We've got a relief operator that moves supplies in and injured people out where trucks can't go. They want a remotely driven, battery-electric tracked carrier. They run and repair the machines themselves, in depots with hand tools, a small hoist and a MIG set for steel. We'd build 200 a year. The price has to land near €30,000, so parts and labour can't pass €19,000.

It carries 300 kg and weighs no more than 450 kg empty. The load floor is at least 1.3 by 0.6 m, with 0.55 m free above it. Both ends must open for stretchers, and whatever closes them takes a 500 N lean, open or shut. Keep it within 1.4 m wide, 1.9 m long when closed and 1.5 m high without the antenna. Laden, I want 15 km/h and 30 km on level ground, 15 degree slopes all day and 30 degrees in short pulls, and it must hold there with the power off. Plan on 5 kW of drive and our 52 V charging standard. Mean ground pressure stays under 30 kPa, with 120 mm under the body. Weatherproof to IP54. Each front recovery point takes 7,400 N, and a dead machine must roll with its load aboard. The driver sees over the load, day and night. There's a stop button on the machine, and one bad wire mustn't defeat it.

You know our shop: we cut, fold and weld steel. We can't bore anything over half a metre after welding, and there's money for about half a dozen moulds, so use them only where a piece repeats by the hundred.

# The design

**What the ground asks of each track**

My mass estimate is 475 kg, so I size for 775 kg laden, or 7,600 N. Rolling drag of about a tenth of that is 800 N. Nine belt lugs at 68.4 mm pass per sprocket turn, a pitch radius of 98 mm. Each sprocket then needs:

- level: 800 / 2 x 0.098 = 39 Nm
- 15 degrees: 134 Nm
- 30 degrees: 220 Nm
- turning on the spot: 0.6 x 7,600 x 0.89 / 4 = 1,015 Nm of scrub. Over 1.08 m between tracks that is 940 N, plus 400 N of rolling, or 131 Nm.

The ground run is 890 mm long with the rear bogie level. A 190 mm belt gives 7,600 / (2 x 0.19 x 0.89) = 22 kPa. A 140 mm belt would give 30.5 kPa and fail.

**A narrow tub between two rails**

The sealed tub is 640 mm wide. All wheels but the sprockets' hang on 50 x 160 x 4 mm tubes outside it, tied through it by four 40 mm square cross members. Wheel pins on the tub's own sides would overhang 220 mm to the track's middle, from a single 4 mm plate. From the rail they overhang 85 mm and pass through two walls.

The tub is folded from 3 mm steel between 4 mm sides. Aluminium could win back the excess mass, but it costs more per kilogram and the depots weld steel. The cost target and the repairs decide for steel.

**Wheels that share their springs**

Seven separate trailing arms a side would need seven pins and seven spring anchors. I pair six of them into three scissor bogies: two equal cranks on one pin, with a coil-over damper between their upper ends. A single leading arm meets obstacles. That makes four pins a side.

The leading wheels ride 19 mm high on hard flat ground, so twelve wheel pairs carry about 630 N each on average. The rear bogie's pin sits 12 mm higher than the other two, so its wheels carry less and the middle ones more. A sleeved post stops each arm after 12 degrees, which lifts a front or middle bogie's wheel 130 x (cos 44 - cos 56) = 21 mm. Neighbouring tyres are then 9 mm apart; at 16 degrees they would touch. The travel is short, and I accept that at this length.

A pin must bear 3,700 N upward on one wheel with 2,200 N across it at the ground. The worst pose is the leading arm at its stop, with the wheel 120 mm ahead of the pin. The stop, 52 mm from the pin, then pushes back with up to 3,700 x 120 / 52 = 8,500 N, of which 8,400 N is level. At the 25 mm journal's root that is 2,200 x 0.120 + 8,400 x 0.051 = 690 Nm, or about 450 MPa. S355 would yield, so the pins are 42CrMo4, which quenched and tempered yields at about 750 MPa in this size. Fatigue at the sharp shoulder, and a preheated weld into the rail that keeps this strength, are still to be worked out.

**One ratio for speed and turning**

Each rear sprocket has a 2.5 kW motor giving 10 Nm, 20 Nm at peak, and 7,200 rpm at most. A 16:1 planetary reducer gives 150 Nm rated, 300 Nm peak and 450 rpm, or 450 x 9 x 0.0684 x 60 / 1,000 = 16.6 km/h. At 10:1 the rated torque is 94 Nm and it can't keep turning; at 25:1 it stops at 10.6 km/h. Full torque lasts only to 5.5 km/h. Above that the field is weakened, leaving 50 Nm at top speed against the 39 Nm needed.

The belt is set to 900 N in each run, and at peak torque one run pulls 300 / 0.098 = 3,060 N more, so the shaft bears about 4.9 kN. Two 6208 bearings carry it, the outer one with 4.9 x 175 / 74 = 11.6 kN against a static rating near 18 kN, so the reducer sees torque only. Two keys pass the peak torque at 54 MPa if they share evenly, or 72 MPa if they share three quarters as well.

Housing, reducer, motor and brake form one cartridge that slides out through the tub's side. The motor is 146 mm across and the housing's spigot 150 mm. No hull bore is machined after welding: a laser-cut doubler, set in the jig, locates the spigot.

**Holding on a slope, rolling when dead**

A 30 degree slope pulls 7,600 x 0.5 / 2 x 0.098 = 186 Nm at each sprocket. The spring-applied 16 Nm brake on each motor holds 16 x 16 = 256 Nm through the gears. The two brakes end 43 mm apart in the middle, so one cam on a spindle in the tail frees both with a quarter turn. Contacts on the hand releases keep the drive dead until the spindle is turned back.

**Forty-four wheels, five moulds**

A machine has 28 road wheels, 8 return rollers, 4 idler wheels and 4 sprocket wheels: 8,800 a year. Turning them from metal would swamp the shop. They are moulded in glass-filled nylon over stainless bushes, in four tools; a fifth moulds rubber tyres onto the road wheels. The moulded shape asks for draft and thin ribs instead of solid hubs. The steel bush takes the nut's clamping and the seal's lip.

Arms are laser-cut plates with turned hubs and bearing housings welded in. They are small enough to bore afterwards. Belts, motors, reducers, brakes, dampers, bearings, latches and most electrics are bought.

**A bed that opens, and eyes above it**

The bed is 1,450 mm long and 752 mm wide at the floor, 700 mm between the sills. Its sides flare out over the tracks. A tube gate closes each end. With 500 N on an open gate, two straps carry about 460 N each; shut, two 2,500 N latches carry 260 N each.

Camera, lamp and radios sit in and on a box beam on four 40 mm posts that stand on the bed's sides and take no floor. One free post of the same tube would need no beam, but the four, fixed at both ends, are 16 times as stiff sideways. Over a load 0.55 m high the camera first sees ground about 4.4 m ahead of the nose. That is a blind strip the driver must know, and a child or a casualty lying in it could be run over. The model that follows still lacks the second day and thermal camera, low on the nose, that must show it before release; the nose's upright face is 55 mm high and the camera's bezel 62 mm, so its seat, its field of view and its cable have to be worked out, and it adds cost.

The lids are 4 mm aluminium, about 5 kg each, so one person lifts them. Half the payload spread on one bends it about 5 mm; the battery clamps lie 8 mm below. All 300 kg on the front lid would bend it about 10 mm in the middle by the same sum, but about 7 mm over the clamps. That leaves only 1 mm, so it is to be tested.

**Power, air and wiring**

The range needs 800 N x 30 km = 6.7 kWh at the belts, or 8.3 kWh at 80% efficiency. The pack holds 52 V x 210 Ah = 10.9 kWh. It lies in the front bay, opposite the drives. A 130 A fuse, an isolator and a contactor guard the positive of two copper busbars on the motor controllers. A stop at top speed may drive these to about 95 V, an estimate to test, so the controllers are rated for 120 V.

The stop button's two contacts each hold in a relay, one from 24 V and one to ground. The relays in series feed the contactor and both brakes. Two fans move 180 m3/h; 1.1 kW of losses warm that air by 18 K. There are no hoses. Two cables run down inside a post, under a steel guard, to sockets in the deck, so the arch unplugs.

**Building and mending it**

Weld and coat the hull; build the arms and drives on the bench; fit drives, tensioners, rollers and bogies; then the belts. Electrics and battery follow, then bed sides, arch, lids and gates. An outer road wheel comes off with one plug and one nut; an inner one needs the belt off and its bogie or arm drawn off first. A belt change needs the idler drawn back and its outer wheel off. The 72 kg battery needs the hoist.

**Check against the brief**

- Payload 300 kg: enough by calculation when spread over both lids; concentrated loads are to be tested.
- Empty mass 450 kg: missed, about 475 kg estimated. Steel is the reason. Before release the buyer must answer: are 25 kg too many acceptable, or is an aluminium tub, welded outside our shop and bolted to the steel cross members, worth its price and the loss of depot welding?
- Floor and headroom: met, 1,450 x 700 mm and about 650 mm.
- Width, length, height: met at 1,270 mm, 1.72 m with the shackles swung forward, and 1,307 mm. The whip ends at 1,690 mm.
- Speed 16.6 km/h, range and slopes: enough by calculation, to be tested.
- Holding at 30 degrees: 256 against 186 Nm, to be tested.
- 5 kW and 52 V: met.
- Ground pressure: 22 kPa mean if the load sets the rear bogie level. Its last wheels are drawn 25 mm up, which leaves a 724 mm run and 28 kPa, too close to 30 on an estimated mass; the laden stance has to be worked out.
- Clearance: met on flat ground, with 145 mm under the rails, about 130 mm at the tail once the load settles it, and 124 mm with the front and middle bogies at their stops.
- Recovery points: a lug has (42 - 18) x 12 = 288 mm2 beside its hole, so 26 MPa; its weld and the nose behind it are to be tested.
- Both ends open: met, with a drop gate at each. Under 500 N the strap and latch loads are low; to be tested.
- Rolling when dead, single-fault stop: provided, to be tested.
- View over the load: missed in the near strip, met beyond it. Day and thermal lenses.
- IP54: gaskets, O-rings and filters throughout; to be tested.
- Cost: not costed; parts and labour, the nose camera's included, are still to be added up against the €19,000. Folded steel, shared wheel parts, few moulds and bought motors and reducers serve it.

design.py (build123d, millimetres) builds the pieces and their assembly, and ends with product, the parts list, where each made piece names the folder of its shop programs. Part 1 of 5:

FILE: design.py
"""Remotely driven tracked carrier. The nose points to -y, the vehicle's left is +x."""
import math
from collections import defaultdict
from contextlib import contextmanager
from functools import cache

from build123d import *


PITCH = {3: 0.5, 4: 0.7, 5: 0.8, 6: 1, 8: 1.25, 10: 1.5, 12: 1.75, 16: 2}  # ISO 261, coarse
CLEAR = {3: 3.4, 4: 4.5, 5: 5.5, 6: 6.6, 8: 9, 10: 11, 12: 13, 16: 16.4}
CLOSE_M10 = 10.5  # ISO 273, fine
FLATS = {5: 8, 6: 10, 8: 13, 10: 16, 12: 18, 16: 24}
CLINCH_HOLE = {5: 6.4, 6: 8.7}
RIVET_NUT_HOLE, RIVET_NUT_SINK, SEALED_NUT_HEAD = {5: 7, 6: 9}, 1, {5: 10, 6: 13}
STANDOFF_HOLE, STANDOFF_H = {3: 4.2, 4: 7.1}, 8
LEAD_IN, SPACER_D, SPACER_HOLE = 0.6, 8, 8.5

# Hull
HULL_X, SIDE_T, SKIN_T, SKIN_R = 320, 4, 3, 4
WALL_X = HULL_X - SIDE_T
FLOOR_Z, DECK_Z, DECK_T, DECK_X = 170, 430, 4, 408
NOSE_Y, DECK_FRONT, SEAM_Y, TAIL_Y = -760, -655, -480, 806
NOSE_LINE = [(DECK_FRONT - 0.8, DECK_Z), (-696, 420), (NOSE_Y, 330), (NOSE_Y, 275), (-520, FLOOR_Z), (SEAM_Y, FLOOR_Z)]
BELLY_LINE = [(SEAM_Y, FLOOR_Z), (660, FLOOR_Z), (TAIL_Y, 220), (TAIL_Y, DECK_Z - DECK_T)]
STRIP_L, STRIP_W, STRIP_T, STRIP_BACK, STRIP_SCREWS = 620, 34, 2, 18, (-170, 0, 170)
HATCH_X, LID_X, LID_SCREW_X, LID_LAP, LID_T, DECK_RIB_H = 290, 345, 332, 33, 4, 45
CUP_D, CUP_SETBACK = 32, 22  # the finger cup that lifts each lid
GASKET_T, GASKET_GAP = 3, 2  # closed-cell EPDM foam, squeezed by a third when its lid seats on metal
HATCHES = {"front": (-495, 90), "rear": (160, 752)}
FAN, FAN_SIZE, FAN_DEPTH, FAN_SCREWS, AIR_HOLE = (480, 355), 120, 38, (105, 105), 115
FILTER_SIZE, FILTER_DEPTH, OUTLET_X, OUTLET_Z = 130, 20, 135, 350
HOOD, CABLE_BOX, SHROUD_T = (170, 60, 160), (80, 70, 84), 2  # web, leg and length of each channel under the deck's overhang
CABLE_X, CABLE_Y, DECK_SOCKET_D, DECK_SOCKET_H, DECK_SOCKET_PITCH = 391, 342, 16, 5, 26  # M12 sockets to IEC 61076-2
ISOLATOR_Z, ISOLATOR_D, CHARGE_Z, CHARGE_D = 398, 22, 250, 28
PANEL_CORD, PANEL_GROOVE_W, PANEL_GROOVE_H = 1.5, 2.1, 1.2  # the O-ring under each fitting in a wall
TOW_X, TOW_Y, TOW_Z, TOW_T, TOW_R, TOW_HOLE = 250, -800, 305, 12, 21, 18
GUSSET_T, GUSSET_DEPTH = 6, 90
SHACKLE_PIN, SHACKLE_WIRE, SHACKLE_JAW, SHACKLE_BOW, SHACKLE_DROP = 16, 14, 22, 35, 52

# Track rails
RAIL_X, RAIL_W, RAIL_H, RAIL_WALL, RAIL_Z = 455, 50, 160, 4, 225
RAIL_FRONT, RAIL_REAR = -570, 610
RAIL_Y, RAIL_TOP = (RAIL_FRONT + RAIL_REAR) / 2, RAIL_Z + RAIL_H / 2
TUBE, TUBE_WALL = 40, 3
CROSS_YS, CROSS_Z = (-330, 20, 200, 570), 215
CROSS_TOP = CROSS_Z + TUBE / 2

# Tracks and wheels
TRACK_X, TRACK_W, BELT_T, TREAD_H = 540, 190, 10, 8
LUGS, LUG_W, TOOTH_PLAY = 53, 44, 1
LUG_FLANK = [(0, 21), (10, 17), (22, 6)]  # height and half width: the teeth push on the steep root, and the tip only guides
WHEEL_R, TYRE_T, ROLLER_R, END_R, TWIN_GAP = 65, 4, 68, 93, 27
TYRE_LIP, TYRE_LIP_W = 2, 3  # the rubber reaches down both sides of the rim
SPROCKET, IDLER = (713, 310), (-713, 298)
ROLLER_YS, ROLLER_Z = (300, -55), 364
MOULD_WALL, MOULD_RIB, DRAFT = 4, 3, math.tan(math.radians(0.75))
WHEEL_W, WHEEL_HUB_R, WHEEL_HUB_H, BOSS_FRONT = 36, 26.5, 48, 26
BEARING_HALF, HOUSING_HALF, WHEEL_SEAL_W, LABYRINTH, END_FLOAT = 24, 32, 7, 1, 0.3
NUT_SEAT, RECESS = TWIN_GAP + BOSS_FRONT, HOUSING_HALF + LABYRINTH - TWIN_GAP
BEARINGS = {6204: (20, 47, 14), 6205: (25, 52, 15), 6208: (40, 80, 18)}  # ISO 15, in seats bored J7
JOURNAL_GRIP = 0.01  # k6 ground
HOUSING_D, AXLE_THREAD, AXLE_RELIEF, AXLE_SOCKET = {6204: 58, 6205: 64}, {6204: 12, 6205: 16}, 3, 7
AXLE_SHOULDER = NUT_SEAT - AXLE_RELIEF - 1
# The steel bush that is moulded into each wheel: bore, diameter, and its inner end from the wheel's back
WHEEL_BUSHES = {"Wheel": (20, 28, BEARING_HALF - TWIN_GAP), "Idler": (25, 32, BEARING_HALF - TWIN_GAP), "Sprocket": (35, 42, HOUSING_HALF - TWIN_GAP)}
BUSH_GROOVE, BUSH_GROOVE_W, BUSH_GROOVE_H = 10, 5, 1
BRACKET_W, BRACKET_T, BRACKET_STEP, PAD_T, PAD_Z, PAD_BOLTS = 76, 6, 282, 12, 246, (-18, 18)

# Suspension. Pins, posts and arms bear 3700 N on one wheel, and 2200 N across it: a laden side steered on a log.
ARM_L, ARM_ANGLE, LEVER_L, LEVER_ANGLE, ARM_T, ARM_OFFSET = 130, 44, 122, 37, 12, 10.5
BOGIE_Y, BOGIE_PITCH, REAR_ROCK = 135, 355, 8
LEAD_Y, LEAD_LIFT, LEAD_STRUT_TILT = -415, 11, 18
ARM_SWING, STOP_RISE, STOP_D, SLEEVE_D, SLEEVE_L = 12, 52, 26, 36, 48  # the tyres of two bogies keep 9 apart at the stops
SLEEVE_BORE = STOP_D - 1  # stretched over a knurl
PIVOT_D, PIN_ROOT, PIVOT_HALF, HUB_D, HUB_L = 25, 35, 30.3, 44, 27
BUSH_D, BUSH_L, BUSH_FLANGE, BUSH_FLANGE_T = 28, 11.5, 35, 1.5  # ISO 3547
HUB_START = BUSH_FLANGE_T + 0.1
THRUST_T, PIVOT_TAP, GREASE_HOLE, GREASE_Z = 4, 15, 3, 13
CAP_D, CAP_H, CAP_FLOOR = 52, 11, 4
EYE_W, EYE_BORE, SPRING_D, SPRING_WIRE, SPRING_SEAT = 20, 16, 48, 7, 20
BUMP, REBOUND = 2 * ARM_SWING + 2, 3  # degrees that a damper's stroke would let the scissors close and open
ANCHOR_T, ANCHOR_SPIGOT = 12, 20

# Tensioner
GUIDE, GUIDE_WALL, GUIDE_REAR, GUIDE_L = 50, 4, -505, 100
GUIDE_PLATE_T, GUIDE_PLATE_YS = 10, (-510, -558)
GUIDE_SHIFT = (GUIDE - TUBE) / 2 - GUIDE_WALL  # the slider lies on the guide's inboard wall
CLAMP_SLEEVE_D, CLAMP_SLEEVE_L = 20, 45
SLIDER_REAR, SLOT_W, CROSS_BOLT_Y, SLACKEN, TIGHTEN, BELT_GIVE = -521, 11, -545, 35, 15, 3
TENSION_DROP, TENSION_LUG_Y, TENSION_LUG_T = 52, -642, 20  # the screw lies under the slider, away from the drive lugs

# Drive, by distance from the middle plane
DOUBLER, DOUBLER_T, SPIGOT_D, SPIGOT_L, BELL_BORE, HOUSING_PCD = 184, 12, 150, 10, 140, 172
FLANGE_X, FLANGE_D, FLANGE_T, BARREL_D, BARREL_END = HULL_X + DOUBLER_T, 190, 10, 96, 466
INNER_BEARING_X, OUTER_BEARING_X, CIRCLIP_T, CIRCLIP_GROOVE, SEAL_X, SEAL_W = 356, 430, 2.5, 83.5, 455, 10  # groove to DIN 472
O_RING, O_CORD, O_GROOVE_W, O_GROOVE_H = 152, 2.5, 3.2, 2  # ISO 3601
SHAFT_END_D, SHAFT_START, SHAFT_TIP, KEY_W, KEY_H, KEY_L, KEY_DEPTH = 35, 306, NUT_SEAT - 1, 10, 8, 63, 5  # two keys to DIN 6885, 72 MPa at peak torque
SPLINE_MODULE, SPLINE_TEETH, SPLINE_TOOTH, SPLINE_ROOT, SPLINE_TIP, SPLINE_ANGLE = 2.5, 12, 5.38, 29, 34.5, 20  # JIS D 2001, 35 x 12 x 2.5
SPLINE_L, SPLINE_NECK = 30, 28.5
REDUCER_X, REDUCER_D, REDUCER_L, REDUCER_PCD, REDUCER_FLANGE_T, ADAPTER_T, RATIO = 350, 115, 150, 124, 12, 8, 16
MOTOR_D, MOTOR_CORE, MOTOR_L, MOTOR_PCD, MOTOR_TAP = 146, 126, 130, 132, 15
BRAKE_D, BRAKE_L, BRAKE_PCD, YOKE_Z, YOKE_SWING = 128, 48.4, 112, 38, 10
YOKE_SWITCH, YOKE_SWITCH_ANGLE, YOKE_SWITCH_Z = (8, 13, 6.5), 105, 26.5
CAM_W, CAM_L, CAM_T, CAM_SQUARE, LOCK_D, LOCK_L = 16, 38, 8, 8, 22, 18
TEETH, TOOTH_T, SPROCKET_HUB_D, SPROCKET_FLANGE_D, SPROCKET_FLANGE_T, SPROCKET_PCD = 9, 15, 56, 110, 10, 88
END_WASHER_D, END_WASHER_T, BONDED_SEAL_T = 46, 6, 1

# Bed
BED_X, KNEE_Z, FLARE, RIM_W, BED_T, BED_R = 376, 514, 134, 42, 2, 3
BED_FRONT, BED_REAR = -670, 780
BED_Y, BED_L = (BED_FRONT + BED_REAR) / 2, BED_REAR - BED_FRONT
RIB, RIB_WALL, RIB_PITCH, RIB_L = 30, 2, 355, 178
SILL_X, SILL_T, SILL_BOLT_X, LASHING_H, LASHING_T = 350, 5, 362, 48, 8
RIB_X = BED_X + BED_T + RIB / 2
RIB_KNEE_Z = KNEE_Z - (RIB_X - BED_X) * math.tan(math.radians(22.5))
SILL_BOLT_YS = [BED_Y + way * y for way in (-1, 1) for y in (60, 235, 415, 660)]
RIM_MID = 22
POST_SLOT, LINER_WALL = (46, 30), 2  # the arch's cables
GUARD_WEB, GUARD_W, GUARD_TAB, GUARD_SCREW_ZS = ((411, 437), (497, 622)), 60, 22, (455, 495)
LATCH_L, LATCH_W, LATCH_T, LATCH_WIRE, LATCH_REACH = 150, 44, 2.5, 5, 54
LATCH_PIVOT_Z, LATCH_BAIL_X, LATCH_BAIL_Z, LATCH_HOLES, LATCH_INSET = 15, -13, 11, (-19, -76), 25
CATCH_X, CATCH_Z, CATCH_W, CATCH_SWING = -48, 8, 8, 20

# Gates: x across, y from the hinge to the top rail, z toward the bed
GATE_TUBE, GATE_WALL, GATE_OFFSET, GATE_SETBACK, HINGE_Z, GATE_OPEN = 20, 2, 20, 40, 424, 82
GATE_LOW, GATE_HIGH, HINGE_X, HINGE_SPAN, HINGE_T, HINGE_PIN, HINGE_R = 18, 217, 285, 48, 6, 8, 10
BUMPER_D, BUMPER_H, GATE_PRESS = 16, 12, 0.3  # latched, a bumper is squeezed by 2; the latch draws the gate so many degrees further as it passes centre
PEG_D, PEG_L, PEG_PROUD = 8, 44, 19
STRAP_W, STRAP_T, STRAP_R, STRAP_ON_RIB, STRAP_ON_BAR, BUMPER_ON_BAR = 25, 2, 2, 95, 180, 235
STRAP_L, STRAP_TAIL = 220, 20  # from screw to screw, and beyond each

# Arch
ARCH_X, ARCH_Y, ARCH_DEPTH, ARCH_T, ARCH_R = 500, 261, 222, 2, 2
ARCH_LOW, ARCH_FLOOR, ARCH_SHOULDER, ARCH_ROOF = 1012, 1090, 1140, 1222
FLOOR_HALF, ROOF_RIGHT, ROOF_LEFT, STEP_Z = 380, -402, 446, 1185
ARCH_FRONT, ARCH_BACK = ARCH_Y - ARCH_DEPTH / 2, ARCH_Y + ARCH_DEPTH / 2
POST_X, POST_Y, FRONT_T = ARCH_X - ARCH_T - TUBE / 2, (ARCH_DEPTH - TUBE) / 2, 3
POST_FRONT_SCREW, POST_SIDE_SCREW, SHELL_SIDE_SCREW = 1075, 1061, 1113
TYPE_PLATE, TYPE_PLATE_Z = (28, 90, 1), 938
FOOT_T, FOOT_L, FOOT_REACH, FOOT_LOW_ROW, FOOT_SCREWS = 4, 270, 118, 102, (-117, -39, 39, 117)
POST_FOOT_Z = KNEE_Z + POST_X - BED_X + FOOT_T * math.sqrt(2)
FRAME_W, COVER_INSET = 26, ARCH_T + GASKET_GAP
SCREW_INSET, FLOOR_SCREW_PITCH, KNEE_SCREWS, END_SCREW_Z = 15, 160, ((412, 1072), (450, 1034)), 1125
TOP_SCREWS, ROOF_SCREWS, SHOULDER_SCREWS = (-160, 80, ROOF_LEFT - SCREW_INSET), (-386, -320, -130, 70, 134), (-42, 8)
ROOF_WINDOW, ROOF_HATCH = (-383, 110, 160), (-400, 148)
CAMERA, CAMERA_WINDOW, CAMERA_SCREWS, BEZEL = (80, 1166), (60, 42), (74, 48), (88, 62)
LAMP, LAMP_D, LAMP_BODY = (443, 1118), 72, 30
MAST_TAB, MAST_SCREWS, MAST_Z, WHIP, WHIP_TOP = (-385, -260, -247), (-350, -275), 1265, (-340, 195), 1690
COAX_D, CABLE_D, GROMMET_HOLE = 2.5, 7, 12  # RG316, and both cables in the post
CABLE_ENTRIES, VENT, VENT_D = [(POST_X - 7, ARCH_Y + POST_Y + y) for y in (-8.5, 8.5)], (-120, 1170), 20
RADIO, RADIO_SIZE, PUCK, PUCK_D, PUCK_H = (-345, 268), (50, 70, 80), (-372, 326), 46, 28
STOP_BUTTON, RECEIVER, NET_SWITCH, ARCH_BOARD = (380, 1156), (-210, 1150), (-10, 1166), (230, 1150)  # on the back plate
ARCH_BOARD_SIZE, ARCH_BOARD_HOLES, RECEIVER_EARS, NET_SWITCH_EARS = (100, 60), (90, 50), 28, 58

# Battery and electrics
BATTERY, BATTERY_Y, TRAY_T, TRAY_END, RUBBER_T = (550, 500, 176), -202, 3, 38, 3
HOLD_DOWN_X, HOLD_DOWN_W, HOLD_DOWN_SCREW = 170, 40, 274
BATTERY_PAD_L, CLAMP_PAD_L, CLAMP_PAD_T, CLAMP_GAP = 480, 60, 6, 4
PLATE_X, PLATE_YS, PLATE_T, PLATE_SCREW_X = 285, (170, 600), 6, 274
PLATE_Z = CROSS_TOP + PLATE_T
CONTROLLER_X, CONTROLLER_Y, CONTROLLER_SCREWS, TERMINAL_H = 205, 430, (100, 174), 62
PLUS_BAR, MINUS_BAR, PHASE_ROW, PHASE_PITCH = -20, -55, 50, 36
BAR_W, BAR_T, BAR_FEED_X = 24, 4, 70
CONTACTOR, CONTACTOR_EARS, CONTACTOR_POLES = (-BAR_FEED_X, 490), 42, 16
FUSE, FUSE_EARS, FUSE_POLES = (-45, 262), 27, 31
CONVERTER, CONVERTER_EARS = (76, 490), 44
COMPUTER, COMPUTER_EARS = (-180, 240), 78
BOARD, BOARD_SIZE, BOARD_HOLES, BOARD_T, PILLAR_H = (190, 240), (150, 120), (140, 110), 1.6, 10
TIES = {"main": [(-14, 420), (-12, 538)], "minus": [(62, 262)], "charge": [(30, 235), (16, 380), (16, 538)], "right brake": [(-122, 538), (-122, 420)], "left brake": [(124, 538), (124, 400)], "right fan": [(-92, 285)]}
MOUNTS = [("trunk", 335, 265), ("network", 335, 235), ("network", 110, 240), ("receiver", -80, 320), ("receiver", 110, 320), ("positioning", -260, 292), ("positioning", 70, 292)]
MOUNT_Z, MOUNT_H = ARCH_FLOOR + ARCH_T, 5
BRAKE_CABLE_D = 5.7


def polar(length, degrees):
    return Vector(length * math.cos(math.radians(degrees)), length * math.sin(math.radians(degrees)))


def pivot_z(rock=0):
    """Height of a pivot whose lower wheel stands on the belt."""
    return TREAD_H + BELT_T + WHEEL_R + ARM_L * math.cos(math.radians(ARM_ANGLE - rock))


def axle_at(lift=0):
    return polar(ARM_L, ARM_ANGLE + lift - 90)


def eye_at(lift=0):
    return polar(LEVER_L, 90 - LEVER_ANGLE + lift)


def strut_length(closed=0):
    return (eye_at(closed) - Vector(-eye_at().X, eye_at().Y)).length


def on_arm(pivot, way, point):
    """y and z of a point of an arm that reaches rearward (way 1) or forward (-1)."""
    return pivot[0] + way * point.X, pivot[1] + point.Y


BOGIES = {"rear": ((BOGIE_Y + BOGIE_PITCH, pivot_z(REAR_ROCK)), REAR_ROCK), "middle": ((BOGIE_Y, pivot_z()), 0), "front": ((BOGIE_Y - BOGIE_PITCH, pivot_z()), 0)}
LEAD_PIVOT = (LEAD_Y, pivot_z())
PIVOTS = [*(pivot for pivot, _ in BOGIES.values()), LEAD_PIVOT]
STOP_POSTS = [*(on_arm(pivot, 1, polar(STOP_RISE, 90 + rock)) for pivot, rock in BOGIES.values()), on_arm(LEAD_PIVOT, -1, polar(STOP_RISE, 90 + LEAD_LIFT))]
ANCHOR = tuple(Vector(on_arm(LEAD_PIVOT, -1, eye_at(LEAD_LIFT))) + polar(strut_length(), LEAD_STRUT_TILT))[:2]
SPRING_FITTED = strut_length() - 2 * SPRING_SEAT
RIM_TOP = Vector(BED_X + FLARE, KNEE_Z + FLARE)
RIM_CENTRE = RIM_TOP + polar(RIM_MID, -45)
PEG_AT = RIM_CENTRE - Vector(0, HINGE_Z)
BAR_END = PEG_AT + polar((PEG_D + GATE_TUBE) / 2, 135) + polar(3, 45)
BAR_L = (BAR_END.Y - GATE_LOW - GATE_TUBE / 2) * math.sqrt(2)
BAR_START = BAR_END - polar(BAR_L, 45)
TOP_RAIL_HALF = BAR_END.X - BAR_END.Y + GATE_HIGH - GATE_TUBE / math.sqrt(2)
SHOULDER_SLOPE = math.atan2(ARCH_ROOF - ARCH_SHOULDER, ARCH_X + ROOF_RIGHT)
DECK_SOCKETS = [(CABLE_X, CABLE_Y + way * DECK_SOCKET_PITCH / 2) for way in (-1, 1)]
UP = (Align.CENTER, Align.CENTER, Align.MIN)


# ---------------------------------------------------------------- sketches and planes that several pieces share

def strip(points, t, r):
    """Section of a bent sheet: one face runs through the points, the metal lies to their left, r is the inner radius."""
    face = [Vector(p) for p in points]
    ways = [(b - a).normalized() for a, b in zip(face, face[1:])]
    left = [Vector(-w.Y, w.X) for w in ways]
    back = [face[0] + left[0] * t, *(p + (a + b) * (t / (1 + a.dot(b))) for p, a, b in zip(face[1:], left, left[1:])), face[-1] + left[-1] * t]
    with BuildSketch() as section:
        Polygon(*face, *back[::-1], align=None)
        for p, q, a, b in zip(face[1:], back[1:], ways, ways[1:]):
            inner, outer = (q, p) if a.cross(b).Z > 0 else (p, q)
            fillet(section.vertices().sort_by_distance(inner)[0], r)
            fillet(section.vertices().sort_by_distance(outer)[0], r + t)
    return section.sketch


def tangents(circles):
    """For circles (x, y, r) taken anticlockwise, the direction in degrees of each connecting tangent's outward normal."""
    return [math.degrees(math.atan2(b[1] - a[1], b[0] - a[0]) - math.acos((a[2] - b[2]) / math.dist(a[:2], b[:2]))) for a, b in zip(circles, circles[1:] + circles[:1])]


def wrap(circles):
    """Outline of a band round circles (x, y, r), anticlockwise; a negative r is a hollow, r = 0 a corner."""
    normals = tangents(circles)
    with BuildSketch() as outline:
        with BuildLine():
            for k, (x, y, r) in enumerate(circles):
                start, end, following = normals[k - 1], normals[k], circles[(k + 1) % len(circles)]
                turn = (end - start) % 360 - (360 if r < 0 else 0)
                if r:
                    ThreePointArc(*(Vector(x, y) + polar(r, start + turn * f) for f in (0, 0.5, 1)))
                Line(Vector(x, y) + polar(r, end), Vector(following[:2]) + polar(following[2], end))
        make_face()
    return outline.sketch


def lathe_section(points):
    """Half section (diameter, z) in the XZ plane; a third number chamfers that corner."""
    with BuildSketch(Plane.XZ) as section:
        Polygon(*((p[0] / 2, p[1]) for p in points), align=None)
        for p in points:
            if len(p) > 2:
                chamfer(section.vertices().sort_by_distance((p[0] / 2, p[1], 0))[0], p[2])
    return section.sketch


def box_section(w, h, wall):
    """Cold-formed hollow section."""
    with BuildSketch() as section:
        RectangleRounded(w, h, 2 * wall)
        RectangleRounded(w - 2 * wall, h - 2 * wall, wall, mode=Mode.SUBTRACT)
    return section.sketch


def sawn_tube(size, wall, length, start=0, end=0):
    """Square tube along z from 0, with its ends mitred about y."""
    with BuildPart() as tube:
        extrude(Plane.XY.offset(-size) * box_section(size, size, wall), length + 2 * size)
        split(bisect_by=Plane.XY.rotated((0, -start, 0)), keep=Keep.TOP)
        split(bisect_by=Plane.XY.offset(length).rotated((0, -end, 0)), keep=Keep.BOTTOM)
    return tube.part


def facing(origin, normal, across=None):
    """A place whose z is the normal and whose x lies along 'across'."""
    return Plane(origin, x_dir=across, z_dir=normal).location


def on_rim(side, y, lift=0, way=1):
    normal = Vector(side, 0, 1).normalized()
    return facing(Vector(side * RIM_CENTRE.X, y, RIM_CENTRE.Y) + normal * lift, normal, (0, way, 0))


def on_flare(side, y, down, lift=0):
    normal, spot = Vector(-side, 0, 1).normalized(), RIM_TOP - polar(down, 45)
    return facing(Vector(side * spot.X, y, spot.Y) + normal * lift, normal, (0, 1, 0))


def on_nose(x, lift=0):
    way = (Vector(0, *NOSE_LINE[1]) - Vector(0, *NOSE_LINE[0])).normalized()
    normal = way.cross(Vector(1, 0, 0))
    return facing(Vector(x, *NOSE_LINE[0]) + way * STRIP_BACK + normal * lift, normal, (1, 0, 0))


def rib_place(side, y):
    return facing((side * RIB_X, y, RIB_KNEE_Z), (side, 0, 1), (side, 0, -1))


def gate_place(end):
    """end: -1 the front gate, let down; 1 the rear gate, shut."""
    return Pos(0, BED_Y + end * (BED_L / 2 + GATE_SETBACK), HINGE_Z) * Rot(X=GATE_OPEN * (end < 0)) * facing((0, 0, 0), (0, -end, 0), (end, 0, 0))


def end_bar_place(side):
    return facing((side * BAR_START.X, BAR_START.Y, GATE_OFFSET), (side, 1, 0), (side, -1, 0))


def strap_screws(side, end=-1):
    """Where a gate strap is screwed to the bed's end rib and to the gate."""
    on_rib = (rib_place(side, BED_Y + end * BED_L / 2) * Pos(Z=STRAP_ON_RIB)).position
    on_bar = BAR_START + polar(STRAP_ON_BAR, 45)
    return facing(on_rib, (0, end, 0)), gate_place(end) * Pos(end * side * on_bar.X, on_bar.Y, GATE_OFFSET + GATE_TUBE / 2)


def sunk_hole(d, wall):
    """What the drill and the countersink take out of a wall for a flush rivet nut."""
    bore = RIVET_NUT_HOLE[d]
    with BuildPart() as hollow:
        revolve(lathe_section([(0, -wall - 1), (bore, -wall - 1), (bore, -RIVET_NUT_SINK), (bore + 2 * RIVET_NUT_SINK, 0), (0, 0)]), Axis.Z)
    return hollow.part


def both_walls(size, z):
    """A tube is drilled from both sides, so that one piece serves left and right."""
    return [facing((0, way * size / 2, z), (0, way, 0)) for way in (-1, 1)]


def on_shoulder(along=0, y=0, depth=0):
    """A place under the right shoulder's outer face, from its middle, facing out."""
    way = polar(1, math.degrees(SHOULDER_SLOPE))
    return facing(((ROOF_RIGHT - ARCH_X) / 2, ARCH_Y, (ARCH_ROOF + ARCH_SHOULDER) / 2), (-way.Y, 0, way.X), (way.X, 0, way.Y)) * Pos(along, y, -depth)


def shell_line():
    """Outer face of the beam's shell in x and z; it steps in where a cover lies on it."""
    half, slope = ARCH_X - COVER_INSET, (STEP_Z - ARCH_SHOULDER) / (ARCH_X - ROOF_LEFT)
    ridge = ROOF_RIGHT + COVER_INSET / math.sin(SHOULDER_SLOPE)
    return [(half, MOUNT_Z), (half, ARCH_SHOULDER + COVER_INSET * slope), (ROOF_LEFT, STEP_Z), (ROOF_LEFT, ARCH_ROOF),
            (ridge, ARCH_ROOF), (-half, ARCH_ROOF - (half + ridge) * math.tan(SHOULDER_SLOPE)), (-half, MOUNT_Z)]


def frame_screws():
    """x and z of the front plate's screws in the beam's frame."""
    ends = [(side * x, z) for side in (-1, 1) for x, z in (*KNEE_SCREWS, (ARCH_X - SCREW_INSET, END_SCREW_Z))]
    shoulder = [on_shoulder(along, 0, SCREW_INSET).position for along in (-25, 25)]
    return [*((x, ARCH_ROOF - SCREW_INSET) for x in (*MAST_SCREWS, *TOP_SCREWS)), *((k * FLOOR_SCREW_PITCH, ARCH_FLOOR + SCREW_INSET) for k in range(-2, 3)), *ends, *((p.X, p.Z) for p in shoulder)]


def face_screws():
    return frame_screws() + [(side * (ARCH_X - SCREW_INSET), POST_FRONT_SCREW) for side in (-1, 1)]


def side_screws(side, z, depth=0):
    return [facing((side * (ARCH_X - depth), ARCH_Y + y, z), (side, 0, 0)) for y in (-POST_Y, POST_Y)]


def shoulder_screws(depth=0):
    return [on_shoulder(along, y, depth) for along in SHOULDER_SCREWS for y in (-POST_Y, POST_Y)]


def roof_screws():
    return [(x, ARCH_Y + y) for x in ROOF_SCREWS for y in (-POST_Y, POST_Y)]


def guard_screws(x):
    return [facing((x, CABLE_Y + way * (GUARD_W + GUARD_TAB + 2) / 2, z), (1, 0, 0)) for way in (-1, 1) for z in GUARD_SCREW_ZS]


def on_tail(z, lift=0, x=0):
    return facing((x, TAIL_Y + lift, z), (0, 1, 0), (-1, 0, 0))


def air_way():
    """What a wall loses to a filter and its four screws."""
    with BuildSketch() as holes:
        Circle(AIR_HOLE / 2)
        with GridLocations(*FAN_SCREWS, 2, 2):
            Circle(CLEAR[4] / 2)
    return holes.sketch


def cup_spot(bay):
    return 0, CUP_SETBACK - (HATCHES[bay][1] - HATCHES[bay][0]) / 2


def lid_screws(bay):
    """Screw holes of a lid, from its middle."""
    half = (HATCHES[bay][1] - HATCHES[bay][0]) / 2
    return [(side * LID_SCREW_X, half * k / 3) for side in (-1, 1) for k in (-3, -1, 1, 3)] + [(x, end * (half + LID_LAP / 2)) for x in (-115, 115) for end in (-1, 1)]


def corners(size, centre=(0, 0)):
    return [(centre[0] + i * size[0] / 2, centre[1] + j * size[1] / 2) for i in (-1, 1) for j in (-1, 1)]


def ears(centre, reach):
    return [(centre[0] - reach, centre[1]), (centre[0] + reach, centre[1])]


def bolt_circle(pcd, count, first=0):
    return [tuple(polar(pcd / 2, first + 360 * k / count))[:2] for k in range(count)]


HOUSING_BOLTS, REDUCER_BOLTS = bolt_circle(HOUSING_PCD, 8, 22.5), bolt_circle(REDUCER_PCD, 4, 45)
UNIT_SCREWS = [*(p for side in (-1, 1) for p in corners(CONTROLLER_SCREWS, (side * CONTROLLER_X, CONTROLLER_Y))),
               *ears(CONTACTOR, CONTACTOR_EARS), *ears(FUSE, FUSE_EARS), *ears(CONVERTER, CONVERTER_EARS), *ears(COMPUTER, COMPUTER_EARS)]
ARCH_UNIT_SCREWS = [(RECEIVER[0], RECEIVER[1] - RECEIVER_EARS), (RECEIVER[0], RECEIVER[1] + RECEIVER_EARS), *ears(NET_SWITCH, NET_SWITCH_EARS)]
CABLE_WAY = (RIM_TOP.X - POST_X) * math.sqrt(2) - FOOT_T / 2  # down the flare to the middle of a post


# ---------------------------------------------------------------- hull

@cache
def make_hull_side(hand):
    with BuildPart() as side:
        with BuildSketch():
            Polygon(*NOSE_LINE[:-1], *BELLY_LINE[1:], (NOSE_LINE[0][0], DECK_Z - DECK_T), align=None)
            with Locations(SPROCKET):
                Circle(SPIGOT_D / 2 + 1, mode=Mode.SUBTRACT)
            with Locations(*((y, CROSS_Z) for y in CROSS_YS)):
                RectangleRounded(TUBE + 0.3, TUBE + 0.3, 2 * TUBE_WALL, mode=Mode.SUBTRACT)
            add(Pos(FAN) * air_way(), mode=Mode.SUBTRACT)
            if hand > 0:  # opens into the cable box
                with Locations((CABLE_Y, DECK_Z - DECK_T - CABLE_BOX[1] / 2)):
                    RectangleRounded(CABLE_BOX[0] - 10, CABLE_BOX[1] - 12, 8, mode=Mode.SUBTRACT)
        extrude(amount=SIDE_T)
    return side.part


@cache
def make_nose():
    with BuildPart() as nose:
        extrude(Plane.YZ * strip(NOSE_LINE, SKIN_T, SKIN_R), WALL_X, both=True)
        with Locations(*(on_nose(x) for x in STRIP_SCREWS)):
            Hole(CLINCH_HOLE[6] / 2, SKIN_T + 1)
    return nose.part


@cache
def make_belly():
    with BuildPart() as belly:
        extrude(Plane.YZ * strip(BELLY_LINE, SKIN_T, SKIN_R), WALL_X, both=True)
        for z, d in ((ISOLATOR_Z, ISOLATOR_D), (SPROCKET[1], LOCK_D), (CHARGE_Z, CHARGE_D)):
            with Locations(on_tail(z)):
                Hole(d / 2 + 0.15, SKIN_T + 1)
        for x in (-OUTLET_X, OUTLET_X):
            extrude(on_tail(OUTLET_Z, x=x) * air_way(), -SKIN_T, mode=Mode.SUBTRACT)
    return belly.part


@cache
def make_deck():
    with BuildPart() as deck:
        with BuildSketch():
            with Locations((0, (DECK_FRONT + TAIL_Y) / 2)):
                RectangleRounded(2 * DECK_X, TAIL_Y - DECK_FRONT, 5)
            for bay, (front, rear) in HATCHES.items():
                with Locations((0, (front + rear) / 2)):
                    RectangleRounded(2 * HATCH_X, rear - front, 10, mode=Mode.SUBTRACT)
                    with Locations(*lid_screws(bay)):
                        Circle(RIVET_NUT_HOLE[6] / 2, mode=Mode.SUBTRACT)
            with Locations(*((side * SILL_BOLT_X, y) for side in (-1, 1) for y in SILL_BOLT_YS)):
                Circle(CLEAR[8] / 2, mode=Mode.SUBTRACT)
            with Locations(*DECK_SOCKETS):
                Circle(DECK_SOCKET_D / 2 + 0.15, mode=Mode.SUBTRACT)
        extrude(amount=DECK_T)
    return deck.part


@cache
def make_deck_rib():
    """Carries the strip of deck between the hatches."""
    with BuildPart() as rib:
        with BuildSketch() as outline:
            Rectangle(2 * WALL_X, DECK_RIB_H, align=(Align.CENTER, Align.MAX))
            chamfer(outline.vertices().group_by(Axis.Y)[-1], 8)  # clears the deck's welds
        extrude(amount=DECK_T / 2, both=True)
    return rib.part


@cache
def make_shroud(size):
    """A channel that is welded to the hull's side under the deck: the hood over an air inlet, or the cable box."""
    half, depth = size[0] / 2, size[1]
    with BuildPart() as shroud:
        extrude(strip([(0, -half), (depth, -half), (depth, half), (0, half)], SHROUD_T, SHROUD_T), size[2], dir=(0, 0, -1))
    return shroud.part


@cache
def make_cable_box_end():
    with BuildPart() as floor:
        with BuildSketch():
            Rectangle(CABLE_BOX[1], CABLE_BOX[0], align=(Align.MIN, Align.CENTER))
        extrude(amount=SHROUD_T)
    return floor.part


def lid_outline(bay, holes):
    with BuildSketch() as outline:
        RectangleRounded(2 * LID_X, HATCHES[bay][1] - HATCHES[bay][0] + 2 * LID_LAP, 12)
        with Locations(*lid_screws(bay)):
            Circle(holes / 2, mode=Mode.SUBTRACT)
    return outline.sketch


@cache
def make_lid(bay):
    with BuildPart() as lid:
        extrude(lid_outline(bay, CLEAR[6] + 0.4), LID_T)
        with Locations(cup_spot(bay)):
            Hole(CUP_D / 2 + 0.2)
    return lid.part


@cache
def make_lid_gasket(bay):
    with BuildPart() as gasket:
        extrude(lid_outline(bay, 14), GASKET_T)
        with BuildSketch():
            RectangleRounded(2 * (LID_X - LID_LAP), HATCHES[bay][1] - HATCHES[bay][0], 10)
        extrude(amount=GASKET_T, mode=Mode.SUBTRACT)
    return gasket.part


@cache
def make_nose_strip():
    with BuildPart() as wear_strip:
        with BuildSketch():
            RectangleRounded(STRIP_L, STRIP_W, 4)
            with Locations(*((x, 0) for x in STRIP_SCREWS)):
                Circle(CLEAR[6] / 2, mode=Mode.SUBTRACT)
        extrude(amount=STRIP_T)
    return wear_strip.part


@cache
def make_doubler():
    with BuildPart() as doubler:
        with BuildSketch():
            RectangleRounded(DOUBLER, DOUBLER, 60)
            Circle(SPIGOT_D / 2 + 0.25, mode=Mode.SUBTRACT)
            with Locations(*HOUSING_BOLTS):
                Circle(8 / 2, mode=Mode.SUBTRACT)
        extrude(amount=DOUBLER_T)
    return doubler.part


@cache
def make_tow_lug():
    root = NOSE_Y - TOW_Y
    with BuildPart() as lug:
        extrude(wrap([(0, 0, TOW_R), (root, -25, 0), (root, 22, 0)]), TOW_T)
        Hole(TOW_HOLE / 2)
    return lug.part


@cache
def make_tow_gusset():
    """Stands inside the nose behind a tow lug, and leads its pull into the sloping plates."""
    with BuildPart() as gusset:
        with BuildSketch() as outline:
            Polygon(*NOSE_LINE[1:5], align=None)
            offset(amount=-SKIN_T, kind=Kind.INTERSECTION)
            fillet(outline.vertices().group_by(Axis.X)[0], SKIN_R + 1)
            Polygon((NOSE_Y, FLOOR_Z), (NOSE_Y + GUSSET_DEPTH, FLOOR_Z), (NOSE_Y + GUSSET_DEPTH, TOW_Z - 50), (NOSE_Y + 30, DECK_Z), (NOSE_Y, DECK_Z), align=None, mode=Mode.INTERSECT)
        extrude(amount=GUSSET_T / 2, both=True)
    return gusset.part


@cache
def make_front_hinge_lug():
    top, foot = (Vector(p) - Vector(BED_FRONT - GATE_SETBACK, HINGE_Z) for p in NOSE_LINE[1:3])
    low, high = (top + (foot - top).normalized() * down for down in (40, 4))
    with BuildPart() as lug:
        extrude(wrap([(0, 0, HINGE_R), (low.X, low.Y, 0), (high.X, high.Y, 0)]), HINGE_T)
        Hole(CLEAR[HINGE_PIN] / 2)
    return lug.part


@cache
def make_rear_hinge_lug():
    wall = TAIL_Y - BED_REAR - GATE_SETBACK
    with BuildPart() as lug:
        extrude(wrap([(0, 0, HINGE_R), (wall, -6, 0), (wall, -42, 0)]), HINGE_T)
        Hole(CLEAR[HINGE_PIN] / 2)
    return lug.part


@cache
def make_rail():
    with BuildPart() as rail:
        extrude(Plane.XZ * box_section(RAIL_W, RAIL_H, RAIL_WALL), RAIL_REAR - RAIL_Y, both=True)
        with Locations(*(facing((0, y - RAIL_Y, z - RAIL_Z), (1, 0, 0)) for y, z in PIVOTS + STOP_POSTS)):
            Hole(PIN_ROOT / 2)  # bright bar, h9, slides into the drilled hole
    return rail.part


@cache
def make_rail_cap():
    with BuildPart() as cap:
        with BuildSketch():
            RectangleRounded(RAIL_W - RAIL_WALL, RAIL_H - RAIL_WALL, 6)
            with Locations((0, 12 - RAIL_H / 2)):  # vent and drain
                Circle(3, mode=Mode.SUBTRACT)
        extrude(amount=SKIN_T)
    return cap.part


@cache
def make_rail_gusset():
    """Lies against a cross member and leads the rail's twist into it from the rail's top and bottom walls."""
    root, rail, half = HULL_X + 10, RAIL_X - RAIL_W, RAIL_H / 2 - 2 * RAIL_WALL
    with BuildPart() as gusset:
        with BuildSketch():
            Polygon((root, CROSS_TOP - TUBE), (rail - 8, RAIL_Z - half), (rail, RAIL_Z - half), (rail, RAIL_Z + half), (rail - 8, RAIL_Z + half), (root, CROSS_TOP), align=None)
        extrude(amount=SIDE_T)
    return gusset.part


@cache
def make_cross_member(drilled):
    with BuildPart() as member:
        extrude(Plane.YZ * box_section(TUBE, TUBE, TUBE_WALL), RAIL_X - RAIL_W, both=True)
        if drilled:
            with Locations(*((side * PLATE_SCREW_X, 0, TUBE / 2) for side in (-1, 1))):
                add(sunk_hole(6, TUBE_WALL), mode=Mode.SUBTRACT)
    return member.part


@cache
def make_battery_tray():
    half = BATTERY[0] / 2 + TRAY_T + 2
    with BuildPart() as tray:
        extrude(Plane.XZ * strip([(-half, 30), (-half, 0), (half, 0), (half, 30)], TRAY_T, SKIN_R), BATTERY[1] / 2 + TRAY_END, both=True)
        with BuildSketch():
            RectangleRounded(240, 440, 20)
            with GridLocations(2 * HOLD_DOWN_X, 2 * HOLD_DOWN_SCREW, 2, 2):
                Circle(CLINCH_HOLE[6] / 2)
        extrude(amount=TRAY_T, mode=Mode.SUBTRACT)
    return tray.part


@cache
def make_battery_clamp():
    half, top, toe = BATTERY[1] / 2 + 1, RUBBER_T + BATTERY[2] + CLAMP_GAP, BATTERY[1] / 2 + TRAY_END
    with BuildPart() as clamp:
        extrude(Plane.YZ * strip([(-toe, 0), (-half, 0), (-half, top), (half, top), (half, 0), (toe, 0)], TRAY_T, SKIN_R), HOLD_DOWN_W / 2, both=True)
        with Locations((0, -HOLD_DOWN_SCREW), (0, HOLD_DOWN_SCREW)):
            Hole(CLEAR[6] / 2 + 0.2)
    return clamp.part


@cache
def make_pad(length, thick):
    with BuildPart() as pad:
        with BuildSketch():
            RectangleRounded(HOLD_DOWN_W, length, 3)
        extrude(amount=thick)
    return pad.part


@cache
def make_equipment_plate():
    """Carries the electrics and spreads the controllers' heat."""
    with BuildPart() as plate:
        with BuildSketch():
            with Locations((0, sum(PLATE_YS) / 2)):
                RectangleRounded(2 * PLATE_X, PLATE_YS[1] - PLATE_YS[0], 10)
            for d, spots in ((CLEAR[6], [p for y in CROSS_YS[2:] for p in ears((0, y), PLATE_SCREW_X)]), (5, UNIT_SCREWS), (3, corners(BOARD_HOLES, BOARD))):
                with Locations(*spots):
                    Circle(d / 2, mode=Mode.SUBTRACT)
            with Locations(*(p for spots in TIES.values() for spot in spots for p in ears(spot, 7))):  # a cable tie passes through each pair
                Circle(3.5, mode=Mode.SUBTRACT)
        extrude(amount=PLATE_T)
    return plate.part


@cache
def make_busbar():
    with BuildPart() as bar:
        with BuildSketch():
            RectangleRounded(2 * CONTROLLER_X + BAR_W, BAR_W, 4)
            for x, d in ((CONTROLLER_X, 6), (BAR_FEED_X, 8)):
                with Locations((-x, 0), (x, 0)):
                    Circle(CLEAR[d] / 2, mode=Mode.SUBTRACT)
        extrude(amount=BAR_T)
    return bar.part


@cache
def make_link_bar():
    span = CONTACTOR[1] - CONTACTOR_POLES - CONTROLLER_Y - PLUS_BAR
    with BuildPart() as bar:
        with BuildSketch():
            with Locations((0, span / 2)):
                RectangleRounded(BAR_W, span + BAR_W, 4)
            with Locations((0, 0), (0, span)):
                Circle(CLEAR[8] / 2, mode=Mode.SUBTRACT)
        extrude(amount=BAR_T)
    return bar.part


# ---------------------------------------------------------------- suspension

@cache
def make_pivot_pin():
    """Grease comes in through the cap's bolt, and out between the two bushes of each arm."""
    foot, shoulder, journal = RAIL_X - RAIL_W - TRACK_X, -PIVOT_HALF - THRUST_T, PIVOT_D - 0.04  # 25 f7
    with BuildPart() as pin:
        revolve(lathe_section([(0, foot), (PIN_ROOT, foot, 1), (PIN_ROOT, shoulder), (journal, shoulder), (journal, PIVOT_HALF, 1),
                               (10, PIVOT_HALF), (10, PIVOT_HALF - PIVOT_TAP), (8.5, PIVOT_HALF - PIVOT_TAP), (8.5, -GREASE_Z - 2), (0, -GREASE_Z - 3.5)]), Axis.Z)
        with Locations(*(facing((PIVOT_D / 2, 0, z), (1, 0, 0)) for z in (-GREASE_Z, GREASE_Z))):
            Hole(GREASE_HOLE / 2, PIVOT_D / 2)
    return pin.part


@cache
def make_pivot_cap():
    with BuildPart() as cap:
        revolve(lathe_section([(CLEAR[10], 0), (CAP_D, 0, LEAD_IN), (CAP_D, CAP_H, 1), (CAP_D - 12, CAP_H, LEAD_IN), (CAP_D - 12, CAP_FLOOR), (CLEAR[10], CAP_FLOOR)]), Axis.Z)
    return cap.part


@cache
def make_pivot_spacer():
    """Takes the place of a second arm on the leading pivot."""
    bore, length = PIVOT_D + 0.1, PIVOT_HALF - 0.1
    with BuildPart() as spacer:
        revolve(lathe_section([(bore, 0, LEAD_IN), (HUB_D, 0, LEAD_IN), (HUB_D, length, LEAD_IN), (bore, length, LEAD_IN)]), Axis.Z)
    return spacer.part


@cache
def make_stop_post():
    foot, end = RAIL_X - RAIL_W - TRACK_X, SLEEVE_L / 2
    with BuildPart() as post:
        revolve(lathe_section([(0, foot), (PIN_ROOT, foot, 1), (PIN_ROOT, -end), (STOP_D, -end), (STOP_D, end, 1.5), (0, end)]), Axis.Z)
    return post.part


@cache
def make_bump_sleeve():
    with BuildPart() as sleeve:
        Cylinder(SLEEVE_D / 2, SLEEVE_L)
        Hole(SLEEVE_BORE / 2)
    return sleeve.part


@cache
def make_arm_plate():
    """A bell crank: pivot at the origin, wheel below, spring eye above. Its throat meets the bump sleeve, and the hollow over it clears the spring."""
    throat_r, hollow_r, ledge_r = 22, 18, 5
    throat = polar(STOP_RISE, 90 - ARM_SWING) - polar(throat_r - SLEEVE_D / 2, -ARM_SWING)
    axle, eye, ledge = axle_at(), eye_at(), throat + Vector(throat_r + ledge_r + 0.1, 1)
    hollow = ledge + Vector(6.5, hollow_r + ledge_r)
    with BuildPart() as plate:
        extrude(wrap([(0, 0, 30), *((p.X, p.Y, r) for p, r in ((axle, 37), (eye, 12), (hollow, -hollow_r), (ledge, ledge_r), (throat, -throat_r)))]), ARM_T)
        for spot, d in (((0, 0), HUB_D + 0.2), (axle, HOUSING_D[6204] + 0.2), (eye, CLOSE_M10)):
            with Locations(spot):
                Hole(d / 2)
    return plate.part


@cache
def make_arm_hub():
    with BuildPart() as hub:
        revolve(lathe_section([(BUSH_D, 0, LEAD_IN), (HUB_D, 0, LEAD_IN), (HUB_D, HUB_L, LEAD_IN), (BUSH_D, HUB_L, LEAD_IN)]), Axis.Z)
    return hub.part


@cache
def make_sleeve(d, length):
    """An M10 bolt clamps it end to end."""
    with BuildPart() as sleeve:
        revolve(lathe_section([(CLOSE_M10, 0), (d, 0, 0.2), (d, length, 0.2), (CLOSE_M10, length)]), Axis.Z)
    return sleeve.part


@cache
def make_bearing_housing(bearing):
    """Each end takes a bearing and a lip seal. The land between the outer rings is shorter than the axle's collar, so the balls are never pinched."""
    _, seat, width = BEARINGS[bearing]
    end, floor, outer = HOUSING_HALF, BEARING_HALF - width - END_FLOAT / 2, HOUSING_D[bearing]
    with BuildPart() as housing:
        revolve(lathe_section([(seat, -end, LEAD_IN), (outer, -end, LEAD_IN), (outer, end, LEAD_IN), (seat, end, LEAD_IN),
                               (seat, floor), (seat - 6, floor), (seat - 6, -floor), (seat, -floor)]), Axis.Z)
    return housing.part


def axle_thread(bearing):
    return AXLE_SHOULDER + AXLE_RELIEF, NUT_SEAT + AXLE_THREAD[bearing] + 4


@cache
def make_axle(bearing):
    """Each nut clamps a wheel's bush and an inner ring to the collar. A hexagon key holds the axle meanwhile."""
    d, _, width = BEARINGS[bearing]
    thread, journal, (start, tip) = AXLE_THREAD[bearing], d + JOURNAL_GRIP, axle_thread(bearing)
    relief, seat, pilot, floor = thread - 1.5 * PITCH[thread], d - 0.05, thread / 2 + 0.1, tip - AXLE_SOCKET - 2
    half = [(d + 6, BEARING_HALF - width), (journal, BEARING_HALF - width), (journal, BEARING_HALF - 1), (seat, BEARING_HALF), (seat, AXLE_SHOULDER, LEAD_IN),
            (relief, AXLE_SHOULDER), (relief, start), (thread, start), (thread, tip, 1.2), (pilot, tip), (pilot, floor), (0, floor - 0.18 * pilot)]
    with BuildPart() as axle:
        revolve(lathe_section([(p[0], -p[1], *p[2:]) for p in half[::-1]] + half), Axis.Z)
        for z in (-tip, tip - AXLE_SOCKET):
            extrude(hexagon(thread / 2, z), AXLE_SOCKET, mode=Mode.SUBTRACT)
    return axle.part


@cache
def make_anchor_plate():
    foot = RAIL_Z + 10 - ANCHOR[1]
    with BuildPart() as plate:
        extrude(wrap([(0, 0, 24), (-30, foot, 5), (30, foot, 5)]), ANCHOR_T)
        Hole(ANCHOR_SPIGOT / 2 + 0.1)
    return plate.part


@cache
def make_anchor_post():
    end = TRACK_X - ARM_OFFSET - RAIL_X
    with BuildPart() as post:
        revolve(lathe_section([(0, 0), (ANCHOR_SPIGOT, 0, 1), (ANCHOR_SPIGOT, ANCHOR_T), (28, ANCHOR_T), (28, end, 1), (10, end), (10, end - 20), (8.5, end - 20), (8.5, end - 25), (0, end - 26.5)]), Axis.Z)
    return post.part


@cache
def make_roller_pad():
    with BuildPart() as pad:
        with BuildSketch():
            RectangleRounded(BRACKET_W, 40, 6)
            with Locations(*((x, 0) for x in PAD_BOLTS)):
                Circle(10 / 2, mode=Mode.SUBTRACT)
        extrude(amount=PAD_T)
    return pad.part


@cache
def make_roller_bracket():
    """Origin on the roller's axis, which runs along x."""
    pad, step, bolts = RAIL_X + PAD_T - TRACK_X, BRACKET_STEP + BRACKET_T - ROLLER_Z, PAD_Z - ROLLER_Z
    with BuildPart() as bracket:
        extrude(Plane.XZ * strip([(-BRACKET_T / 2, 0), (-BRACKET_T / 2, step), (pad, step), (pad, bolts - 18)], BRACKET_T, 8), BRACKET_W / 2, both=True)
        with Locations(Plane.YZ):
            Cylinder(BRACKET_W / 2, BRACKET_T)
            Hole(HOUSING_D[6204] / 2 + 0.1)
        with Locations(*(facing((pad, y, bolts), (1, 0, 0)) for y in PAD_BOLTS)):
            Hole(CLEAR[10] / 2)
    return bracket.part


# ---------------------------------------------------------------- wheels and track

def drafted_ring(outer, wall, height):
    lean = 2 * DRAFT * height
    return lathe_section([(2 * (outer - wall), 0), (2 * outer, 0), (2 * outer - lean, height), (2 * (outer - wall) + lean, height)])


def ribs(count, inner, outer, inner_h, outer_h, first=0):
    """Drafted radial ribs whose tops slope from the inner height to the outer."""
    top = max(inner_h, outer_h)
    with BuildPart() as rib:
        with BuildSketch(Plane.YZ.offset(inner)):
            Polygon((-MOULD_RIB / 2, 0), (MOULD_RIB / 2, 0), (MOULD_RIB / 2 - DRAFT * top, top), (DRAFT * top - MOULD_RIB / 2, top), align=None)
        extrude(amount=outer - inner)
        if inner_h != outer_h:
            split(bisect_by=Plane((inner, 0, inner_h), z_dir=(inner_h - outer_h, 0, outer - inner)), keep=Keep.BOTTOM)
    return [Rot(Z=first + 360 * k / count) * rib.part for k in range(count)]


@cache
def make_wheel_bush(kind):
    """Its groove and a knurl key it in the nylon; a lip seal runs on the end that stands out behind."""
    bore, d, back = WHEEL_BUSHES[kind]
    floor, edge = d - 2 * BUSH_GROOVE_H, BUSH_GROOVE + BUSH_GROOVE_W
    with BuildPart() as bush:
        revolve(lathe_section([(bore, back, 0.3), (d, back, LEAD_IN), (d, BUSH_GROOVE), (floor, BUSH_GROOVE), (floor, edge), (d, edge), (d, BOSS_FRONT, 0.3), (bore, BOSS_FRONT, 0.3)]), Axis.Z)
    return bush.part

def spoked_wheel(radius, width, rim, hub_r, hub_h, bush, housing_d, spokes, spoke_h):
    """Moulded wheel with its flat web on z = 0. The rim is two rings tied by short ribs; a recess in the back laps over the bearing housing."""
    boss_r, ring_r, recess_r = WHEEL_BUSHES[bush][1] / 2 + MOULD_RIB, radius - rim + MOULD_RIB, housing_d / 2 + LABYRINTH
    with BuildPart() as wheel:
        Cylinder(radius - 1, MOULD_WALL, align=UP)
        Cone(recess_r + MOULD_WALL + 0.3, recess_r + MOULD_WALL - 0.3, RECESS + MOULD_WALL, align=UP)
        for ring in ((radius, MOULD_WALL, width), (ring_r, MOULD_RIB, width - 1), (hub_r, MOULD_WALL, hub_h), (boss_r, MOULD_RIB + 2 * BUSH_GROOVE_H, BOSS_FRONT - 1)):
            revolve(drafted_ring(*ring), Axis.Z)
        add(ribs(spokes, hub_r - 2, ring_r - 1.5, hub_h - 3, spoke_h))
        add(ribs(24, ring_r - 1.5, radius - 2.5, width - 2, width - 2, 7.5))
        add(ribs(6, boss_r - 2, hub_r - 2.5, BOSS_FRONT - 2, BOSS_FRONT - 2, 15))
        Cone(recess_r + 0.3, recess_r, RECESS, align=UP, mode=Mode.SUBTRACT)
        add(make_wheel_bush(bush), mode=Mode.SUBTRACT)
        Hole(WHEEL_BUSHES[bush][0] / 2 + 1)
    return wheel.part


@cache
def make_road_wheel():
    with BuildPart() as wheel:
        add(spoked_wheel(WHEEL_R - TYRE_T + 0.1, WHEEL_W, 12, WHEEL_HUB_R, WHEEL_HUB_H, "Wheel", HOUSING_D[6204], 12, WHEEL_W - 3))
        add(make_tyre(), mode=Mode.SUBTRACT)
    return wheel.part


@cache
def make_tyre():
    """Vulcanised onto the primed rim."""
    seat, front = 2 * (WHEEL_R - TYRE_T), WHEEL_W - TYRE_LIP_W
    lip = seat - 2 * TYRE_LIP
    with BuildPart() as tyre:
        revolve(lathe_section([(lip, 0), (2 * WHEEL_R, 0), (2 * WHEEL_R, WHEEL_W, 1.5), (lip, WHEEL_W), (lip, front), (seat - 2 * DRAFT * front, front), (seat, TYRE_LIP_W), (lip, TYRE_LIP_W)]), Axis.Z)
    return tyre.part


@cache
def make_return_roller():
    return spoked_wheel(ROLLER_R, 23, 10, WHEEL_HUB_R, 31, "Wheel", HOUSING_D[6204], 6, 10)


@cache
def make_end_wheel(bush):
    with BuildPart() as wheel:
        add(spoked_wheel(END_R, 43, 15, 32, 45, bush, HOUSING_D[6205], 6, 20))
        with BuildSketch(Plane.XY.offset(MOULD_WALL)) as windows:
            with PolarLocations(0, 6, 30):
                Polygon((42, 0), (74, -20), (74, 20), align=None)
            fillet(windows.vertices(), 5)
        extrude(amount=-MOULD_WALL, taper=2, mode=Mode.SUBTRACT)
    return wheel.part


def belt_circles(grow):
    """The wheels that shape the belt, anticlockwise in y and z from the sprocket."""
    (rear, rock), (front, _) = BOGIES["rear"], BOGIES["front"]
    road = [on_arm(LEAD_PIVOT, -1, axle_at(LEAD_LIFT)), on_arm(front, -1, axle_at()), on_arm(rear, -1, axle_at(-rock)), on_arm(rear, 1, axle_at(rock))]
    return [(*SPROCKET, END_R + grow), *((y, ROLLER_Z, ROLLER_R + grow) for y in ROLLER_YS), (*IDLER, END_R + grow), *((*p, WHEEL_R + grow) for p in road)]


def belt_stations(count):
    """Even places along the belt's cord line, x outward, the first behind the sprocket."""
    circles = belt_circles(BELT_T / 2)
    normals = tangents(circles)
    arcs = [math.radians((normals[k] - normals[k - 1]) % 360) * c[2] for k, c in enumerate(circles)]
    spans = [math.sqrt(math.dist(a[:2], b[:2]) ** 2 - (a[2] - b[2]) ** 2) for a, b in zip(circles, circles[1:] + circles[:1])]
    length, places = sum(arcs) + sum(spans), []
    for n in range(count):
        run, k = (math.radians(-normals[-1] % 360) * circles[0][2] + length * n / count) % length, 0
        while run > arcs[k] + spans[k]:
            run, k = run - arcs[k] - spans[k], k + 1
        angle = normals[k - 1] + math.degrees(min(run, arcs[k]) / circles[k][2])
        places.append(Pos(Vector(circles[k][:2]) + polar(circles[k][2], angle) + polar(max(run - arcs[k], 0), angle + 90)) * Rot(Z=angle))
    return places


@cache
def make_track():
    face = BELT_T / 2
    flank = [(1 - face, LUG_FLANK[0][1]), *((-face - height, half) for height, half in LUG_FLANK)]
    with BuildPart() as track:
        with BuildSketch():
            add(wrap(belt_circles(BELT_T)))
            with Locations(*belt_stations(2 * LUGS)):  # tread ribs
                Polygon((face - 2, -10), (face + TREAD_H + 1, -6), (face + TREAD_H + 1, 6), (face - 2, 10), align=None)
            add(wrap(belt_circles(BELT_T + TREAD_H)), mode=Mode.INTERSECT)
            add(wrap(belt_circles(0)), mode=Mode.SUBTRACT)
        extrude(amount=TRACK_W / 2, both=True)
        with BuildSketch():
            with Locations(*belt_stations(LUGS)):  # drive lugs
                Polygon(*flank, *((x, -y) for x, y in flank[::-1]), align=None)
        extrude(amount=LUG_W / 2, both=True)
        with BuildSketch(Plane.XY.offset(-TRACK_W / 2), Plane.XY.offset(TRACK_W / 2 - 12)):
            with Locations(*belt_stations(2 * LUGS)):  # ends of the cross rods
                Polygon((-face - 6, 0), (1 - face, -13), (1 - face, 13), align=None)
        extrude(amount=12)
    return track.part


# ---------------------------------------------------------------- tensioner

@cache
def make_guide_plate(ear):
    """Origin on the slider's axis; the front plate has an ear for the tension screw."""
    rail, top, half = RAIL_X - TRACK_X, RAIL_TOP - IDLER[1], GUIDE / 2 + 12
    keel = [(18, -TENSION_DROP - 19)] if ear else [(-half, -half)]
    with BuildPart() as plate:
        with BuildSketch() as outline:
            Polygon((rail, -80), *keel, (half, -half), (half, half), (-half, half), (rail - 35, top + 8), (rail - 35, top), (rail, top), align=None)
            fillet(outline.vertices().filter_by(lambda v: v.X > rail), 6)
            with Locations((GUIDE_SHIFT, 0)):
                RectangleRounded(GUIDE + 0.3, GUIDE + 0.3, 2 * GUIDE_WALL, mode=Mode.SUBTRACT)
            if ear:
                with Locations((0, -TENSION_DROP)):
                    Circle(CLEAR[16] / 2 + 1, mode=Mode.SUBTRACT)  # room for the slider's play
        extrude(amount=GUIDE_PLATE_T / 2, both=True)
    return plate.part


@cache
def make_guide():
    with BuildPart() as guide:
        extrude(box_section(GUIDE, GUIDE, GUIDE_WALL), GUIDE_L)
        with Locations(facing((GUIDE / 2, 0, GUIDE_REAR - CROSS_BOLT_Y), (1, 0, 0))):
            Hole(CLOSE_M10 / 2)
            Hole((CLAMP_SLEEVE_D + 1) / 2, GUIDE_WALL + 1)
    return guide.part


@cache
def make_slider():
    """Along x, rearward from the idler's axis."""
    with BuildPart() as slider:
        extrude(Plane.YZ * box_section(TUBE, TUBE, TUBE_WALL), SLIDER_REAR - IDLER[0])
        with BuildSketch():
            Circle(HOUSING_D[6205] / 2)
            with Locations((CROSS_BOLT_Y - IDLER[0] + (TIGHTEN - SLACKEN) / 2, 0)):
                SlotOverall(SLACKEN + TIGHTEN + 10, SLOT_W)
        extrude(amount=TUBE, both=True, mode=Mode.SUBTRACT)
        with BuildSketch():  # the clamp sleeve passes through the outboard wall
            with Locations((SLIDER_REAR - IDLER[0], 0)):
                SlotCenterToCenter(2 * (SLIDER_REAR - CROSS_BOLT_Y + SLACKEN - 1), CLAMP_SLEEVE_D + 2)
        extrude(amount=TUBE, mode=Mode.SUBTRACT)
    return slider.part


@cache
def make_tension_lug():
    foot = TUBE / 2 - TENSION_DROP
    with BuildPart() as lug:
        extrude(wrap([(0, 0, 18), (-15, foot, 0), (15, foot, 0)]), TENSION_LUG_T)
        Hole(16 / 2)
    return lug.part
